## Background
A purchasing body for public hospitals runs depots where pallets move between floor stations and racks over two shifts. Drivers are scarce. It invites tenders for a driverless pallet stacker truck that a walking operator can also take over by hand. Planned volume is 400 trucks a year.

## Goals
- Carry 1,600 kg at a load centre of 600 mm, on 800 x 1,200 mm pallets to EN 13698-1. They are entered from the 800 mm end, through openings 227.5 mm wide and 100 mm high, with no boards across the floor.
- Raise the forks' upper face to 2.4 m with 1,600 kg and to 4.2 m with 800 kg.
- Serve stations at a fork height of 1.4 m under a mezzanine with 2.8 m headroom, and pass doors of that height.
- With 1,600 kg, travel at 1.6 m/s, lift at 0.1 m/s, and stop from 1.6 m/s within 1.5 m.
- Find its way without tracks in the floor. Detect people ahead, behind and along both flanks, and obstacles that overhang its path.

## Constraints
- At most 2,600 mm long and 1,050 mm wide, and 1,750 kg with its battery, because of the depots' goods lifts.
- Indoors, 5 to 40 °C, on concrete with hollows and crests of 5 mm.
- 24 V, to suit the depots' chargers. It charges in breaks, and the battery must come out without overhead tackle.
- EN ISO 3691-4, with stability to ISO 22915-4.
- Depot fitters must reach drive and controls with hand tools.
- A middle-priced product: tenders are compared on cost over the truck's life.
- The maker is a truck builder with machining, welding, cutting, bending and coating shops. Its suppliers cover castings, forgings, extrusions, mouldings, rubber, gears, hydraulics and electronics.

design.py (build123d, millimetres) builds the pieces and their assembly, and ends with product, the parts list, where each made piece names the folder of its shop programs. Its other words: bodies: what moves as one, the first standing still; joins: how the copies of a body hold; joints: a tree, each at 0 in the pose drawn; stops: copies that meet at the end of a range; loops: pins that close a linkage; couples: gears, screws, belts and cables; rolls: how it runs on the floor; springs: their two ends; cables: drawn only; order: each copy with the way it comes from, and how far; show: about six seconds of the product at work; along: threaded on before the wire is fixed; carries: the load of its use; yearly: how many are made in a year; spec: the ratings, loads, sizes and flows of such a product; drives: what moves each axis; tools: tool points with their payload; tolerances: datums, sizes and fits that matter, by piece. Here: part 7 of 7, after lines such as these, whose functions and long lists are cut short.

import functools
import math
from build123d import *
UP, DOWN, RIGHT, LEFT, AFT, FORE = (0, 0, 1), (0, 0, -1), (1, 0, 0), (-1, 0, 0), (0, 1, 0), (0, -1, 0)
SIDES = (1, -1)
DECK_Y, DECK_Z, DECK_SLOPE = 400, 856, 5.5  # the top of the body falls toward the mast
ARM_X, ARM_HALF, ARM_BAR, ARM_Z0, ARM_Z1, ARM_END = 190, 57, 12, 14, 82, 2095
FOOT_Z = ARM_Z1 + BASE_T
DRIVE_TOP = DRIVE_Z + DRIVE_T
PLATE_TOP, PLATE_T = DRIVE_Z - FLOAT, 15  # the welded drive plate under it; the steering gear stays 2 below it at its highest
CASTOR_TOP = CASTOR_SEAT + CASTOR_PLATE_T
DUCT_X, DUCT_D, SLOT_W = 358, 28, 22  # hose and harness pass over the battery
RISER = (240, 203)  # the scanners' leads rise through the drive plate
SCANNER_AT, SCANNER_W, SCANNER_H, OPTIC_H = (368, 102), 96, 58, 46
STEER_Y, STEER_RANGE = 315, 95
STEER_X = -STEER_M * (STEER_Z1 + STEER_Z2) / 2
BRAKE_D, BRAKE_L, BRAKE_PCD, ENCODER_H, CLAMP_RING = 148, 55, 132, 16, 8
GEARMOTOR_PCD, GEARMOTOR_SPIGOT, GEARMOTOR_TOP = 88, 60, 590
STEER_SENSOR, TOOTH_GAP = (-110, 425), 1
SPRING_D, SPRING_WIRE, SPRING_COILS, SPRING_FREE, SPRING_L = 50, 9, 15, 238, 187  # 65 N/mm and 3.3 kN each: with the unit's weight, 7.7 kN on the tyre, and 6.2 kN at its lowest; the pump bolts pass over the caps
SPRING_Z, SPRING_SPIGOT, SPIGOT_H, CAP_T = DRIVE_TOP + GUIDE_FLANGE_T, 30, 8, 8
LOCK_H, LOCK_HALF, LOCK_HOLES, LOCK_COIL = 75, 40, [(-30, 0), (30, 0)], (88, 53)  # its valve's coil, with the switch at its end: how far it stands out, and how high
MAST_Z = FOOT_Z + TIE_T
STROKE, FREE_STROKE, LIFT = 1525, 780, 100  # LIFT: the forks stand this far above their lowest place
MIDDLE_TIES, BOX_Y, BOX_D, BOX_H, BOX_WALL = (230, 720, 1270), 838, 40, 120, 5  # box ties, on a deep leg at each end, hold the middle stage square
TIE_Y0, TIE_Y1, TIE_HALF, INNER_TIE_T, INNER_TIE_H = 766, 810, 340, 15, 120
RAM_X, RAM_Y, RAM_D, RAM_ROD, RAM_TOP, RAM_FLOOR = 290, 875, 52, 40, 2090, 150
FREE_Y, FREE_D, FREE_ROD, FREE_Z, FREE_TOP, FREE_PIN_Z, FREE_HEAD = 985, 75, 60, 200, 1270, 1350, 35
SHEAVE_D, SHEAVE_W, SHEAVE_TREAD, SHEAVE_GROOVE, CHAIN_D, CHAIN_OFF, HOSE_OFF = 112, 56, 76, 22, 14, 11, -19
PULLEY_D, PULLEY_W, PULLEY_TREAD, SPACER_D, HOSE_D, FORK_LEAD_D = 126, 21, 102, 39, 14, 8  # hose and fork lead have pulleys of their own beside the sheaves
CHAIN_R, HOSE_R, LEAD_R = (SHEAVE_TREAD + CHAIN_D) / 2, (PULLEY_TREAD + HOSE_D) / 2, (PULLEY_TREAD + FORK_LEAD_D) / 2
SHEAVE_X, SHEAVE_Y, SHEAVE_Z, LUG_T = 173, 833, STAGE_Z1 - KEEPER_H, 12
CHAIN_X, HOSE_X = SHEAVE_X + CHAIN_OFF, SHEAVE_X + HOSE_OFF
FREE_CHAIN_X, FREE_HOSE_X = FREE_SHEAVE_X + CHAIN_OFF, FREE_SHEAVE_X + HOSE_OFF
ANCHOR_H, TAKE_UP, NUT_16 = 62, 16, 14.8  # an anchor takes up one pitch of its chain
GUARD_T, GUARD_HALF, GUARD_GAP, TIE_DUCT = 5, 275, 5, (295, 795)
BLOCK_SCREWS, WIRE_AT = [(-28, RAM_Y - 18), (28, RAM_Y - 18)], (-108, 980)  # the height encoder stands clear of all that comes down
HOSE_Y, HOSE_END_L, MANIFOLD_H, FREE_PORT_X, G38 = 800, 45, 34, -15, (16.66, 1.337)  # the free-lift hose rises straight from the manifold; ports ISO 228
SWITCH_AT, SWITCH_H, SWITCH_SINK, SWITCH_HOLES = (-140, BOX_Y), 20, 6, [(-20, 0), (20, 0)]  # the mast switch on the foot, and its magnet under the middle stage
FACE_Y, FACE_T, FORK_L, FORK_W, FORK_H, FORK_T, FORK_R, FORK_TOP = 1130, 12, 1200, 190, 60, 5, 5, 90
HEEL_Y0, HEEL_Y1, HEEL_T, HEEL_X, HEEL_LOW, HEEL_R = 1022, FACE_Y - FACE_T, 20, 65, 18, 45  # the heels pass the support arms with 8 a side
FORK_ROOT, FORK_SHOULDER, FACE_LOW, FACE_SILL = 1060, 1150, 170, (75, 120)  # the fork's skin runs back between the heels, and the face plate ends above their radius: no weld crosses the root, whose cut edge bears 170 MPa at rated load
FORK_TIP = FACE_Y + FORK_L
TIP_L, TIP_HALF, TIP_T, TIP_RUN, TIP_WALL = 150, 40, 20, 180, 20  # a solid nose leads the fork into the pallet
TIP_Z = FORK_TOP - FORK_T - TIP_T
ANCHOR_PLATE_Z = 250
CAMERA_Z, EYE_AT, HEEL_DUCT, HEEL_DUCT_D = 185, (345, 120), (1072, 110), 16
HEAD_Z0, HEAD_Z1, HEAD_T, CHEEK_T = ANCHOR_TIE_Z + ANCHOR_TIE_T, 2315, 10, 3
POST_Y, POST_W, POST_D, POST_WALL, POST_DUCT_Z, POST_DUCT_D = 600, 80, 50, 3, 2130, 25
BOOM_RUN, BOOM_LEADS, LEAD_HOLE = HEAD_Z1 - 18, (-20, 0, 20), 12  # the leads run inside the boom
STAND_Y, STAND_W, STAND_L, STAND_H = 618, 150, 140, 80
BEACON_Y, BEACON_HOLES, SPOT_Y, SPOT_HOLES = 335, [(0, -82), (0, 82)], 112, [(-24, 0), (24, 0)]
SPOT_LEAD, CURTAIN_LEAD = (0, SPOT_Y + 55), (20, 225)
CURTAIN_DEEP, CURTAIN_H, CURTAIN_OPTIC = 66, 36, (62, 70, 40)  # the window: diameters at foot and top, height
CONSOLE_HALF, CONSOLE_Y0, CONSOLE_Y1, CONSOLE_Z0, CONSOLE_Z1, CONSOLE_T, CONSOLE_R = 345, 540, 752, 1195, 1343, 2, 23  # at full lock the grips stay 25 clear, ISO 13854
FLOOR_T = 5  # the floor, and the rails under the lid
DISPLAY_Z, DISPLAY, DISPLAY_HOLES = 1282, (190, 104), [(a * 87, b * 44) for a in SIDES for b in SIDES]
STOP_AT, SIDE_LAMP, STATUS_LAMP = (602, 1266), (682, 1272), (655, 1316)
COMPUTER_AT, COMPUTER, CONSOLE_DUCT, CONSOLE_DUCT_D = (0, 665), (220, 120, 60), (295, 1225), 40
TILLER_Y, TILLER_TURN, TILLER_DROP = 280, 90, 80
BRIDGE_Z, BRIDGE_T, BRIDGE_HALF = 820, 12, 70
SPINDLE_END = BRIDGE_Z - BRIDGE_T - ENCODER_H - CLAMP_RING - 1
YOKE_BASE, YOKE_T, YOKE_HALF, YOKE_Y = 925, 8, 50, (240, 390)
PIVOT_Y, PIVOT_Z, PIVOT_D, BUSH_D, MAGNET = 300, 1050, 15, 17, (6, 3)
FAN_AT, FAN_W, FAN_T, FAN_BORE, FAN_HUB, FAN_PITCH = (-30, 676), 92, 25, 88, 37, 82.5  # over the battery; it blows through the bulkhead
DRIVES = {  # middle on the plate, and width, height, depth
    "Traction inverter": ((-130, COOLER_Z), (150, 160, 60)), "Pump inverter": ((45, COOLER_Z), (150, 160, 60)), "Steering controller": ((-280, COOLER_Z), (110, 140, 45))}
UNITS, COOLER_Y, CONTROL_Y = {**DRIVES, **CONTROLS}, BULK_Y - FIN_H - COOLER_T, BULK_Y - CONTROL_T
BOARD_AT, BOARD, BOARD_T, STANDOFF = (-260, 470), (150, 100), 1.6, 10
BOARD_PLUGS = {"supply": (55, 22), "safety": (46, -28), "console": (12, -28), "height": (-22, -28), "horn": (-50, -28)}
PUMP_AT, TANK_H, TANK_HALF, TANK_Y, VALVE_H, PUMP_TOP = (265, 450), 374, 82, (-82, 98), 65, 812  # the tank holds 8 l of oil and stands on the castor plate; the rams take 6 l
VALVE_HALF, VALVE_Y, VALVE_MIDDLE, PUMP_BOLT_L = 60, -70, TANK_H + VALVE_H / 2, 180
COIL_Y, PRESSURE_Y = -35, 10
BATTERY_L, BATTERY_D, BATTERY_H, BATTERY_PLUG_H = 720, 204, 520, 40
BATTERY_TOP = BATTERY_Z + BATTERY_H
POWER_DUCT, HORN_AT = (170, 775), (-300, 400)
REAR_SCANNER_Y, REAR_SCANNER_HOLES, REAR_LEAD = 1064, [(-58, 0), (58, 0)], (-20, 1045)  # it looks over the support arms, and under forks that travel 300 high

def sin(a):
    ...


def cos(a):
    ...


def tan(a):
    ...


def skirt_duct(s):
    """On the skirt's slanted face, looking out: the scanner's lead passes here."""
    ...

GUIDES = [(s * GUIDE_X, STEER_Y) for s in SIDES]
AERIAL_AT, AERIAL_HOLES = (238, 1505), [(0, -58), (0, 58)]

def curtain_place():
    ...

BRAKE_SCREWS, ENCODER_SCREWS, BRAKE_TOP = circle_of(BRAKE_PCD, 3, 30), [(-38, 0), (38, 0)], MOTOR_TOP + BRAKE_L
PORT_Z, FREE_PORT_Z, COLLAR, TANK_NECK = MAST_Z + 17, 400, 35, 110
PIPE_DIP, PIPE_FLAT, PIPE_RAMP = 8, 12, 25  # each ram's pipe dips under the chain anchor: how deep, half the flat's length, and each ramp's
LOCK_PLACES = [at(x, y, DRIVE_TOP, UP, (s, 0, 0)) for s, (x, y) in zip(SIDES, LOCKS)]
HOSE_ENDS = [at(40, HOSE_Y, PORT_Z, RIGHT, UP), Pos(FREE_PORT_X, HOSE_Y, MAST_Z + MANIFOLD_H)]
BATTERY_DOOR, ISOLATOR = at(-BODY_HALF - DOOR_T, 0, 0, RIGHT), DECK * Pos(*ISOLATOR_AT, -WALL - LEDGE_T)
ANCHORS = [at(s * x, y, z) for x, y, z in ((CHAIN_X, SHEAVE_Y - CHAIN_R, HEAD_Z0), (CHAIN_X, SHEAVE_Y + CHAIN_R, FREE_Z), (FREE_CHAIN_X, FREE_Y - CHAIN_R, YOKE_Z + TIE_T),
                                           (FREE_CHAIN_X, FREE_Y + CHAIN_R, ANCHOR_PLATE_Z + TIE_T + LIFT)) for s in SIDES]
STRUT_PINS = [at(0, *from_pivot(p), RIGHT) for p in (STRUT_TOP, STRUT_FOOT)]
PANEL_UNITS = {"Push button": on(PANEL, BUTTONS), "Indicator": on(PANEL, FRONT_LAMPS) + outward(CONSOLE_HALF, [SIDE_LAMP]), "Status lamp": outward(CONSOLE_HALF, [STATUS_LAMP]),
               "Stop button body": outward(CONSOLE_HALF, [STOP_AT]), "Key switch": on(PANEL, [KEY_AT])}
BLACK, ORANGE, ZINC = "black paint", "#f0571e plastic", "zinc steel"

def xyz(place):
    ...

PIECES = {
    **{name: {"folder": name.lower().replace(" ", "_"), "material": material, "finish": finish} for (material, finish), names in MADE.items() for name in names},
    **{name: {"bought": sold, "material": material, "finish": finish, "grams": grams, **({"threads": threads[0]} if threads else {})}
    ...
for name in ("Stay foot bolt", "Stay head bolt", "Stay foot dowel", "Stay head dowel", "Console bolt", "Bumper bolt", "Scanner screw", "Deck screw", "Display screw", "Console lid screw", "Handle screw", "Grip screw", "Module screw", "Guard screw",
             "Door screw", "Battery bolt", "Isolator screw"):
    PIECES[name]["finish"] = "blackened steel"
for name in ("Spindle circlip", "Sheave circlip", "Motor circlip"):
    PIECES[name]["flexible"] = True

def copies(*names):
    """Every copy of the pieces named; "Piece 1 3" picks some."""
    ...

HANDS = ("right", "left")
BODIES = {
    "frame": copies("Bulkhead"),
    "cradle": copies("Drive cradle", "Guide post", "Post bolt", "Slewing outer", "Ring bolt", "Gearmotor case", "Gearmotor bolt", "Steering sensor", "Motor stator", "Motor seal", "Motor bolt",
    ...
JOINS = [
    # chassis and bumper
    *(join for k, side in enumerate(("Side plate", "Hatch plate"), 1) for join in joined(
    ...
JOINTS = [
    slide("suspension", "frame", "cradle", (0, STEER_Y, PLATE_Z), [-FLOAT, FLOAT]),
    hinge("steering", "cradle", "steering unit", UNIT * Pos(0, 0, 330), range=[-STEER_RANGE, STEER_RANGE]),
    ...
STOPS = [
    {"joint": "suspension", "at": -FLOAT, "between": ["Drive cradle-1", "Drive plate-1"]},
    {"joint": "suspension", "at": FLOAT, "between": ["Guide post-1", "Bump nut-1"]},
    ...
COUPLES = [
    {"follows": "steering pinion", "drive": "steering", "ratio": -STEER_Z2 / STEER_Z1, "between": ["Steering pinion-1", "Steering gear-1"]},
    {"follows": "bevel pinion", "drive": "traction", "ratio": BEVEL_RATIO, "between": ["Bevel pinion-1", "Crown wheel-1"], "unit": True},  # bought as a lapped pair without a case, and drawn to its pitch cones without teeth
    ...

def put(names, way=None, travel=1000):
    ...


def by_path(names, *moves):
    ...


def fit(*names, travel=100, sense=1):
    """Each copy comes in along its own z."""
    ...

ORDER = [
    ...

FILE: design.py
    *by_path("Top cover", (0, -45 * cos(DECK_SLOPE), 45 * sin(DECK_SLOPE)), (0, -600, 0)), *fit("Cover sleeve 1 2", "Deck screw 1 2"),
    *put("Battery", LEFT), *put("Battery door", LEFT), *fit("Door screw", "Battery bolt"), *by_path("Battery lid", (0, -3, 45), (0, -15, 135), (-1000, 0, 0)), *fit("Deck screw 9 10 11 12"),
    *put("Pallet", AFT, 1300), *put("Sheet stack", UP),
]


# ================================================================ chains, hoses and cables
def route(d, *points, finish="black rubber", radius=None):
    """Runs through corners that are rounded to over three diameters, or to a corner's fourth number; a body's name holds for the corners after it."""
    body, corners, radii = "frame", [], []
    for p in points:
        if isinstance(p, str):
            body = p
        else:
            corners.append((body, Vector(p[:3])))
            radii.append(p[3] if len(p) > 3 else radius or 3.2 * d)
    ways = [(b - a).normalized() for (_, a), (_, b) in zip(corners, corners[1:])]
    marks = [(*corners[0], ways[0])]
    for (body, p), r, a, b in zip(corners[1:], radii[1:], ways, ways[1:]):
        half = a.get_angle(b) / 2
        crown = [(body, p + (b - a).normalized() * (r / cos(half) - r), (a + b).normalized())] if half > 25 else []
        marks += [(body, p - a * (r * tan(half)), a), *crown, (body, p + b * (r * tan(half)), b)]
    marks.append((*corners[-1], ways[-1]))
    return {"d": d, "finish": finish, "through": [[body, xyz(p), xyz(way)] for k, (body, p, way) in enumerate(marks) if not k or (p - marks[k - 1][1]).length > 0.5]}


def socket(name, row, dx=0, out=40):
    """From a controller's upper (1) or lower (-1) socket, straight out."""
    (x, z), (_, h, depth) = UNITS[name]
    y = (COOLER_Y if name in DRIVES else CONTROL_Y) - depth
    return [(x + dx, y, z + row * h / 4), (x + dx, y - out, z + row * h / 4)]


def dogleg(ends, z):
    """Out of a socket, and then straight up or down to z."""
    return [*ends, (*ends[-1][:2], z)]


def plug(name, out=60):
    """From a plug of the distribution board, straight out."""
    x, y, z = BOARD_AT[0] + BOARD_PLUGS[name][0], CONTROL_Y - STANDOFF - BOARD_T, BOARD_AT[1] + BOARD_PLUGS[name][1]
    return [(x, y, z), (x, y - out, z)]


def port(x, y, out=35):
    """From a socket on top of the computer, straight up."""
    z = CONSOLE_Z0 + FLOOR_T + COMPUTER[2]
    return [(x, y, z), (x, y, z + out)]


def over_main(x, r=CHAIN_R):
    return ["middle stage", (x, SHEAVE_Y - r, SHEAVE_Z + r, r), (x, SHEAVE_Y + r, SHEAVE_Z + r, r), "inner stage"]


def over_free(x, r=CHAIN_R):
    z = FREE_PIN_Z + LIFT / 2 + r
    return ["crosshead", (x, FREE_Y - r, z, r), (x, FREE_Y + r, z, r), "carriage"]


def anchor_top(k):
    return xyz(ANCHORS[k] * Pos(0, 0, ANCHOR_H))


def left_duct(ends, low, z, y, drop=0):
    """From a socket to the left wall and up it, through the bulkhead at height z and past the battery, to a corner behind the rear wall."""
    front, slope = ends[-1][1], [(-DUCT_X, 600, z), (-DUCT_X, 740, z - drop)] if drop else []
    return [*ends, (-DUCT_X, front, low), (-DUCT_X, front, z), *slope, (-DUCT_X, y, z - drop)]


def motor_lead(x):
    """In a bow that takes up the cradle's float."""
    ends = dogleg(socket("Traction inverter", -1, -x, 52), 682 + x)
    y = ends[-1][1]
    return route(10, "cradle", (x, y, 570), (x, y, 682 + x), "frame", *ends[::-1])


def pump_lead(k):
    y, ends = PUMP_AT[1] - 22 * k, socket("Pump inverter", -1, 77 - 14 * k, 22 * k + 5 if k > 1 else 48)
    return route(12, (PUMP_AT[0] - 86, y, PUMP_TOP - 70), (ends[0][0], y, PUMP_TOP - 70), *ends[::-1])


def lock_lead(k, dx, *corners):
    reach, height = LOCK_COIL
    return route(4, "cradle", *(xyz(LOCK_PLACES[k] * Pos(-out, 0, height)) for out in (reach, reach + 20)), "frame", *corners, *socket(SAFETY, -1, dx, 37)[::-1])


def tip_lead(s):
    """It lies in the groove between the fork's inner flange and the heel."""
    x, z, root, top = ARM_X - FORK_W / 2 + FORK_T + 2.5, TIP_Z + TIP_T / 2 + LIFT, FORK_TIP - TIP_L, CAMERA_Z + LIFT + 12
    return route(4, "carriage", (s * ARM_X, FORK_TIP - TIP_WALL - 30, z), (s * ARM_X, root - 20, z), (s * x, root - 70, z - 5), (s * x, FORK_ROOT, z - 5), (s * x, FORK_ROOT, top), (s * 66, 1078, top), (s * 48, 1078, top))


def up_the_tie(side, dx, dy=0):
    """Up through the upper tie, into the head's post."""
    return [(side * TIE_DUCT[0] + dx, TIE_DUCT[1] + dy, POST_DUCT_Z + dx), (side * 240, 700 + dy, POST_DUCT_Z + dx), (side * 90, POST_Y + POST_D / 2 + dy, POST_DUCT_Z + dx)]


def up_the_mast(side, dx, dz):
    """From inside the console to the head's post."""
    x = side * TIE_DUCT[0] + dx
    return [(x, 690, CONSOLE_DUCT[1] + 8 + dz), (x, TIE_DUCT[1], CONSOLE_DUCT[1] + 8 + dz), *up_the_tie(side, dx)]


def boom_lead(x, dx, *rest):
    """Up the post and forward through the boom."""
    y = POST_Y + POST_D / 2
    return route(5, *port(-70 + 2 * dx, 695), (-240, 690, 1294), *up_the_mast(-1, dx, 0), (x, y, POST_DUCT_Z + dx), (x, y, BOOM_RUN), *rest)


def scanner_lead(s):
    """Through the skirt and up through the drive plate."""
    outside, inside = (xyz(skirt_duct(s) * Pos(0, 0, z)) for z in (45, -45))
    hole = (s * RISER[0], RISER[1])
    return [(outside[0], SCANNER_AT[1] + SCANNER_W / 2, outside[2]), outside, inside, (*hole, 280), (*hole, 470)]


def ram_pipe(s):
    """From the manifold, under the chain anchor's stud, to the ram's port."""
    low, wide = PORT_Z - PIPE_DIP, PIPE_FLAT + PIPE_RAMP
    corners = [(40, PORT_Z), (CHAIN_X - wide, PORT_Z), (CHAIN_X - PIPE_FLAT, low), (CHAIN_X + PIPE_FLAT, low), (CHAIN_X + wide, PORT_Z), (RAM_X - 34, PORT_Z)]
    return route(12, *((s * x, RAM_Y, z) for x, z in corners), finish=ZINC)


def panel_lead(place, k):
    tail, behind = (xyz(place * Pos(0, 0, z)) for z in (-42, -62))
    return route(3, tail, behind, *port(math.copysign(20 + 8 * k, tail[0]), 635, 45)[::-1])


SAFETY, VALVE_Z, STUDS = "Safety controller", CASTOR_TOP + VALVE_MIDDLE, [xyz(ISOLATOR * Pos(40, s * 17, -50)) for s in SIDES]
PLUG_Z, TILLER_RUN, POLES = POWER_DUCT[1], SPINDLE_END - 26, ((-1, "red rubber"), (1, "black rubber"))
CABLES = [  # leads and hoses are tied to the frame along their way; the ties are left out
    # leaf chains BL534
    *(route(CHAIN_D, anchor_top(k), *over_main(s * CHAIN_X), anchor_top(k + 2), finish="blackened steel") for k, s in enumerate(SIDES)),
    *(route(CHAIN_D, "inner stage", anchor_top(k + 4), *over_free(s * FREE_CHAIN_X), anchor_top(k + 6), finish="blackened steel") for k, s in enumerate(SIDES)),
    # oil: pump to manifold, manifold to the two rams and over a pulley to the free-lift ram; the hoses are thermoplastic mast hose SAE 100R18, DN8, 210 bar, for bends of 45
    route(14, (DUCT_X, PUMP_AT[1] - 45, VALVE_Z + 11), (DUCT_X, PUMP_AT[1] - 45, 778), (DUCT_X, 830, 778), (DUCT_X, 830, 330), (300, HOSE_Y, 220), (170, HOSE_Y, PORT_Z), xyz(HOSE_ENDS[0] * Pos(0, 0, HOSE_END_L))),
    *(ram_pipe(s) for s in SIDES),
    route(HOSE_D, xyz(HOSE_ENDS[1] * Pos(0, 0, HOSE_END_L)), (FREE_PORT_X, HOSE_Y, 400), (HOSE_X, HOSE_Y, 800), (HOSE_X, HOSE_Y, 880), (HOSE_X, SHEAVE_Y - HOSE_R, 970), *over_main(HOSE_X, HOSE_R),
          (HOSE_X, SHEAVE_Y + HOSE_R, 540), (HOSE_X, FREE_Y, FREE_PORT_Z), (46, FREE_Y, FREE_PORT_Z), radius=HOSE_R),
    # battery and drives
    route(15, (150, 700, BATTERY_TOP + BATTERY_PLUG_H), (150, 700, PLUG_Z), (0, *STUDS[0][1:]), STUDS[0], finish="red rubber"),
    route(15, STUDS[1], (142, STUDS[1][1], PLUG_Z), (142, 519, PLUG_Z), (142, 519, 507), finish="red rubber", radius=45),
    route(15, (178, 640, BATTERY_TOP + BATTERY_PLUG_H), (178, 640, PLUG_Z), (178, 460, PLUG_Z), (178, 460, 682), (112, 460, 682), radius=45),
    route(15, *socket("Fuse holder", -1, 5, 76), *socket("Contactor", 1, 3, 46)[::-1], finish="red rubber", radius=45),
    route(15, *socket("Contactor", -1, 3, 77), *socket("Pump inverter", -1, 15, 46)[::-1], finish="red rubber", radius=45),
    *(route(4, *socket("Precharge relay", row, 4, 47), *socket("Contactor", row, -12, 15)[::-1], finish="red rubber") for row in SIDES),
    *(route(12, *socket("Pump inverter", row, -45), *socket("Traction inverter", row, 48)[::-1], finish=finish) for row, finish in POLES),

    *(route(6, *socket("Traction inverter", row, -58, 25), *socket("Steering controller", row, 38)[::-1], finish=finish) for row, finish in POLES),
    *(pump_lead(k) for k in (1, 2, 3)),
    route(5, (PUMP_AT[0] - 60, 395, PUMP_TOP - 56), (PUMP_AT[0] - 60, 395, 776), (62, 395, 776), *socket("Pump inverter", 1, 17, 20)[::-1]),
    *(motor_lead(x) for x in (-14, 0, 14)),
    route(5, "cradle", (-24, 410, 555), (-70, 410, 550), "frame", (-165, 415, 555), *socket("Traction inverter", -1, -35, 30)[::-1]),
    route(10, "cradle", (STEER_X, STEER_Y, GEARMOTOR_TOP), (STEER_X, STEER_Y, 660), "frame", (-280, 370, 660), *socket("Steering controller", -1, 0, 45)[::-1]),
    route(5, (PUMP_AT[0] - VALVE_HALF - 55, PUMP_AT[1] + COIL_Y, VALVE_Z), (130, PUMP_AT[1] + COIL_Y, VALVE_Z), (130, 438, 682), *socket("Pump inverter", 1, 45, 17)[::-1]),
    route(3, (FAN_AT[0], 580, FAN_AT[1] + FAN_W / 2), (FAN_AT[0], 580, 738), (160, 580, 738), (160, 580, 762), (160, 500, 762), (100, 490, 738), (-100, 440, 738), *socket("Traction inverter", 1, 30, 15)[::-1]),
    # control supply and stop circuit
    route(6, *dogleg(socket("Fuse holder", -1, -7, 20), 394), *dogleg(socket("Converter", -1, 15, 20), 394)[::-1]),
    route(6, *socket("Converter", 1, 18, 72), *socket("Pump inverter", -1, -62, 20)[::-1]),
    route(6, *dogleg(socket("Converter", 1, -15, 20), 542), *dogleg(plug("supply", 48), 542)[::-1]),
    route(5, *plug("safety", 80), *socket(SAFETY, -1, -40, 22)[::-1]),
    route(4, (PUMP_AT[0] - VALVE_HALF - 55, PUMP_AT[1] + PRESSURE_Y, VALVE_Z), (135, PUMP_AT[1] + PRESSURE_Y, VALVE_Z), (135, PUMP_AT[1] + PRESSURE_Y, 545), *dogleg(socket(SAFETY, 1, 40, 17), 545)[::-1]),
    route(4, *dogleg(socket(SAFETY, -1, 33, 15), 408), (54, 492, 408), (54, 492, 434)),
    route(4, *socket(SAFETY, -1, 41, 15), *socket("Precharge relay", -1, -4, 55)[::-1]),
    route(5, *socket(SAFETY, 1, 28, 40), *socket("Traction inverter", -1, 32, 18)[::-1]),
    route(5, *socket("Traction inverter", 1, 62, 18), *socket("Pump inverter", 1, -62, 18)[::-1]),
    route(5, *socket("Traction inverter", 1, -45, 38), *socket("Steering controller", 1, 22, 53)[::-1]),
    route(5, "cradle", (0, STEER_Y - 55, BRAKE_TOP), (0, STEER_Y - 55, 715), "frame", *dogleg(socket(SAFETY, 1, 11, 92), 715)[::-1]),
    route(5, "cradle", (-21, STEER_Y, BRAKE_TOP + ENCODER_H), (-21, STEER_Y, 695), "frame", *dogleg(socket(SAFETY, 1, 19, 92), 695)[::-1]),
    lock_lead(0, 25, (115, 400, 410), (-60, 440, 410)), lock_lead(1, -10, (-125, 390, 430)),
    route(4, *plug("horn", 50), (HORN_AT[0], HORN_AT[1] + 55, 420), (HORN_AT[0], HORN_AT[1] + 55, PLATE_TOP + 30)),
    route(5, "cradle", (*STEER_SENSOR, DRIVE_TOP + 25), (*STEER_SENSOR, 438), "frame", socket(SAFETY, -1, 16)[0]),
    route(7, *scanner_lead(1), (150, 188, 470), (-150, 188, 470), (-229, 205, 470), (-229, 290, 470), (-229, 400, 420), *socket(SAFETY, -1, -20, 45)[::-1]),
    route(7, *scanner_lead(-1), (-243, 290, 470), (-243, 415, 432), *socket(SAFETY, -1, -30, 34)[::-1]),
    route(6, *left_duct(socket(SAFETY, 1, -40, 20), 600, 753, 804, 60), (-DUCT_X, 804, 260), (-250, 792, 180), (-60, 792, 180), (-60, 792, 70), (REAR_LEAD[0], 860, 70), (*REAR_LEAD, 70), (*REAR_LEAD, FOOT_Z)),
    route(5, *left_duct(plug("height", 88), 442, 763, 813, 52), (-DUCT_X, 813, 640), (-DUCT_X + 12, 813, 580), (-DUCT_X + 12, 813, 300), (-250, 803, 200), (WIRE_AT[0] + 10, 803, 200), (WIRE_AT[0] + 10, 803, 156),
          (WIRE_AT[0] + 10, WIRE_AT[1] - 35, 156)),
    route(5, *left_duct(socket(SAFETY, 1, -32, 40), 560, 773, 822, 44), (-DUCT_X, 822, 220), (-300, 808, 160), (-215, 808, 150), (-195, BOX_Y, MAST_Z + 10), (SWITCH_AT[0] - 28, BOX_Y, MAST_Z + 10)),
    # console
    route(14, *left_duct(plug("console", 113), 560, 788, 840, 24), (-DUCT_X + 8, 840, 890), (-292, 793, 960), (-292, 793, CONSOLE_DUCT[1] - 7), (-292, 680, CONSOLE_DUCT[1] - 7), (-200, 665, CONSOLE_DUCT[1]),
          (-COMPUTER[0] / 2 + 2, 665, CONSOLE_DUCT[1])),
    route(5, *left_duct(socket(SAFETY, 1, -24, 69), 550, 803, 826, 22), (-DUCT_X, 826, 870), (-302, 790, 950), (-303, 800, 1000), (-303, 800, 1200), (-304, 775, CONSOLE_DUCT[1]), (-304, 720, CONSOLE_DUCT[1]),
          (-283, 640, 1240), (-283, *STOP_AT), (42 - CONSOLE_HALF, *STOP_AT)),
    route(5, (42 - CONSOLE_HALF, STOP_AT[0], STOP_AT[1] + 5), (CONSOLE_HALF - 42, STOP_AT[0], STOP_AT[1] + 5)),
    route(6, (0, CONSOLE_Y0 + 30, DISPLAY_Z + 20), *port(0, 635, 43)[::-1]),
    *(panel_lead(place, k) for k, place in enumerate(p for name in ("Key switch", "Push button", "Indicator", "Status lamp") for p in PANEL_UNITS[name])),
    # sensor head; the aerial's coaxial lead ends on the radio
    route(4, (AERIAL_AT[0], TIE_Y0 - 13, AERIAL_AT[1] + 68), (AERIAL_AT[0], TIE_Y0 - 13, 1600), (282, TIE_Y0 - 13, 1640), (282, TIE_DUCT[1] + 7, 1700), (TIE_DUCT[0] + 3, TIE_DUCT[1] + 7, 1780), *up_the_tie(1, 3, 7),
          (10, 632, POST_DUCT_Z + 3), (10, 632, HEAD_Z1 + 33), (10, STAND_Y - 14, HEAD_Z1 + 33)),
    route(8, *port(50, 695, 55), (230, 695, 1314), *up_the_mast(1, -3, -3), (60, 625, POST_DUCT_Z - 3), (-9, 625, POST_DUCT_Z - 3), (-9, 634, 2260), (-9, 634, HEAD_Z1 + 8), (-9, 520, HEAD_Z1 + 8),
          (-9, 465, HEAD_Z1 + 70), (-9, 490, HEAD_Z1 + STAND_H + 30), (-9, STAND_Y - 48, HEAD_Z1 + STAND_H + 30)),
    route(5, *port(70, 695, 34), (240, 695, 1293), *up_the_mast(1, 6, -3), (28, 625, POST_DUCT_Z + 6), (28, 625, 2180), (26, 640, 2220), (2, 640, 2270), (2, 640, HEAD_Z1 + 45), (2, STAND_Y - 14, HEAD_Z1 + 45)),
    boom_lead(-20, 5.5, (-20, 480, BOOM_RUN), (0, 400, BOOM_RUN), (0, BEACON_Y, BOOM_RUN), (0, BEACON_Y, HEAD_Z1)),
    boom_lead(0, 0, (0, 540, BOOM_RUN), (10, 480, BOOM_RUN), (10, 260, BOOM_RUN), (*SPOT_LEAD, BOOM_RUN), (*SPOT_LEAD, HEAD_Z1 + 22), (0, SPOT_Y + 7, HEAD_Z1 + 22)),
    boom_lead(20, -5.5, (*CURTAIN_LEAD, BOOM_RUN + 8), (*CURTAIN_LEAD, 2258), (20, 75, 2258), xyz(curtain_place() * Pos(20, -CURTAIN_DEEP / 2, -CURTAIN_H / 2))),
    # tiller, through its hollow spindle
    route(8, "tiller", (18, 275, 1240), (18, 275, 1120), (18, 344, 1065), "turret", (14, 340, 975), (-2.5, TILLER_Y, 957), "frame", (-2.5, TILLER_Y, TILLER_RUN), *dogleg(socket(SAFETY, 1, -14, 92), TILLER_RUN)[::-1]),
    route(4, "turret", (YOKE_HALF + 5, PIVOT_Y + 25, PIVOT_Z), (YOKE_HALF + 5, 405, PIVOT_Z), (24, 410, 1000), (24, 335, 980), (4.5, TILLER_Y, 950), "frame", (4.5, TILLER_Y, TILLER_RUN - 14),
          *dogleg(socket(SAFETY, 1, -5, 92), TILLER_RUN - 14)[::-1]),
    route(4, (-28, TILLER_Y, BRIDGE_Z - 20), (-65, TILLER_Y, BRIDGE_Z - 20), *dogleg(socket(SAFETY, 1, 3, 92), BRIDGE_Z - 20)[::-1]),
    # the height encoder's wire, and the fork lead from the computer over the left pulleys
    route(1, (WIRE_AT[0] + 12, WIRE_AT[1] + 32, MAST_Z + 58), "carriage", (WIRE_AT[0] + 12, WIRE_AT[1] + 32, ANCHOR_PLATE_Z + LIFT), finish="steel"),
    route(FORK_LEAD_D, (2 - COMPUTER[0] / 2, 700, CONSOLE_DUCT[1] + 3), (-283, 700, CONSOLE_DUCT[1] + 3), (-283, 784, CONSOLE_DUCT[1] + 3), (-HOSE_X, SHEAVE_Y - LEAD_R, CONSOLE_DUCT[1] + 3), *over_main(-HOSE_X, LEAD_R),
          (-HOSE_X, SHEAVE_Y + LEAD_R, 450, LEAD_R), (-FREE_HOSE_X, FREE_Y - LEAD_R, 450, LEAD_R), *over_free(-FREE_HOSE_X, LEAD_R), (-FREE_HOSE_X, FREE_Y + LEAD_R, CAMERA_Z + LIFT + 10),
          (-38, HEEL_Y1 - 50, CAMERA_Z + LIFT + 10)),
    *(route(5, "carriage", (s * 48, HEEL_DUCT[0], CAMERA_Z + LIFT - 10), (s * 80, HEEL_DUCT[0], CAMERA_Z + LIFT - 10), (s * 80, HEEL_DUCT[0], HEEL_DUCT[1] + LIFT),
            (s * 295, HEEL_DUCT[0], HEEL_DUCT[1] + LIFT), (s * (EYE_AT[0] - 18), HEEL_Y1 - 33, HEEL_DUCT[1] + LIFT)) for s in SIDES),
    *(tip_lead(s) for s in SIDES),
]

product = {
    "name": "Driverless support-arm stacker 1600 kg",
    "yearly": 400,
    "pieces": PIECES,
    "bodies": BODIES,
    "joins": JOINS,
    "joints": JOINTS,
    "stops": STOPS,
    "loops": [{"between": ["strut rod", "tiller"], "at": xyz(STRUT_PINS[1]), "axis": list(RIGHT)}],
    "couples": COUPLES,
    "springs": [{"copy": f"Drive spring-{k}", "from": ["cradle", [*p, SPRING_Z]], "to": ["frame", [*p, SPRING_Z + SPRING_L]]} for k, p in enumerate(GUIDES, 1)],
    "rolls": {"along": list(FORE), "driven_by": "traction", "wheels": [["traction", "Drive tyre-1"], *([f"load wheel {k}", f"Load wheel-{k}"] for k in range(1, 5)),
                                                                       *([f"{hand} castor wheel", f"Castor wheel-{k}"] for k, hand in enumerate(HANDS, 1))]},
    "drives": [
        {"joint": "steering", "by": ["Gearmotor case-1", "Gearmotor shaft-1"], "rated": 200, "peak": 400, "speed": 73},
        {"joint": "traction", "by": ["Motor stator-1", "Motor rotor-1"], "rated": 135, "peak": 350, "speed": 990, "brake": True, "with": "steering"},
        {"joint": "mast lift", "by": ["Ram barrel-1", "Ram plunger-1"], "rated": 45000, "peak": 45000, "speed": 70, "brake": True},
        {"joint": "free lift", "by": ["Free barrel-1", "Free plunger-1"], "rated": 50000, "peak": 50000, "speed": 65, "brake": True},  # at 180 bar; it rises first, as it needs less pressure; the brake is the check valve
    ],
    "tools": [{"on": "Fork-1", "at": [0, FACE_Y + 600, FORK_TOP + LIFT], "payload_kg": 1600}],
    "carries": [{"on": copies("Fork"), "newtons": 15700}],
    # Rails. Battery 24 V 300 Ah, 500 A, 800 A for 10 s: plug, disconnect switch on the deck, main fuse 500 A and contactor, then the drives, on 70 mm2. All loads take 470 A, and 800 A at their peaks.
    #   Precharge: the relay and its 10 ohm bridge the contactor, and fill the drives' 30 mF with 2.4 A at most; after 1.2 s less than 0.5 V is left across the contactor, and only then does it close.
    #   Control 24 V 15 A: from the control fuse through the isolated converter to the distribution board, which fuses each branch. The key switch turns the converter on and off.
    # Traction motor, 130 A, peak 340 A: traction inverter, three 25 mm2 cables, and one lead for its sensor bearing and thermistor.
    # Pump motor, 300 A for short lifts: pump inverter, three 35 mm2 cables, and one lead for its speed sensor and thermistor. Lowering valve, 1.2 A: the inverter's valve output.
    # Steering gearmotor, 25 A, and its encoder: steering controller, on the traction inverter's fused tap; one hybrid cable.
    # Fan, 0.13 A: the traction inverter's fan output. It blows through the bulkhead into the fins of the cooling plate.
    # Safety controller, inputs: safety encoder, steering sensor, corner scanners, rear scanner, mast switch, pressure sensor, tiller sensors, the two stop buttons in series, and the tiller module with
    #   its throttle, anti-crush button and lift, lower and horn keys, each on two channels; and the contactor's mirror contact, which must show it open before each start; and the switches of the two locking valves, on the leads of their coils.
    #   Outputs: the brake's coil, 1.7 A, switched in both its leads; the contactor's coil; the precharge relay; the valves of the two locking cylinders, 1 A; the horn's transistor on the board;
    #   and safe torque off to the three drives, on two channels. A stop button or a scanner cuts the brake's coil directly, takes the torque off and drops the contactor, so the lowering valve closes.
    #   By pressure and height it allows up to 800 kg to 4.2 m, and up to 1600 kg to 2.4 m. Before the mast goes out it lets the locking cylinders shut and waits for both valves' switches, so that all seven wheels stand firm on a level floor;
    #   whether that keeps 3.5 % of side stability with the sway of mast and arms (ISO 22915-4) is still to be tested. In sharp turns and with the mast out it allows only creep speed.
    # CAN: the board joins computer, height encoder and safety controller, whose leads carry it on to the three drives.
    # Computer, 40 W: console harness with supply, CAN and the key switch's pair, which it loops through. From it: display, buttons, lamps, navigation laser, radio, beacon, spotlight and obstacle scanner,
    #   and the fork lead, with supply and Ethernet, to the pallet camera, whose inputs take the pallet switches and tip sensors. It allows for the mast's sway by pressure and height.
    # Aerial: one coaxial lead, up the mast to the radio.
    "cables": CABLES,
    "order": ORDER,
    # The dowel holes of the mast's foot and of both ends of each stay are reamed through both pieces, once the mast is bolted down true
    "tolerances": {"together": [["Mast base", "Mast foot"], ["Stay", "Stay block"], ["Stay", "Side plate"], ["Stay", "Hatch plate"]]},
    "show": [
        {"move": {"traction": 360}, "seconds": 1.2},
        {"move": {"steering": 70, "tiller turn": 50}, "seconds": 0.7},
        {"move": {"steering": 0, "tiller turn": 0}, "seconds": 0.7},
        {"move": {"free lift": FREE_STROKE - LIFT / 2}, "seconds": 1.2},
        {"move": {"mast lift": 1000}, "seconds": 1.4},
        {"move": {"mast lift": 0, "free lift": 0}, "seconds": 1.4},
    ],
    "spec": {"grams": 1550000, "volts": 24},
}
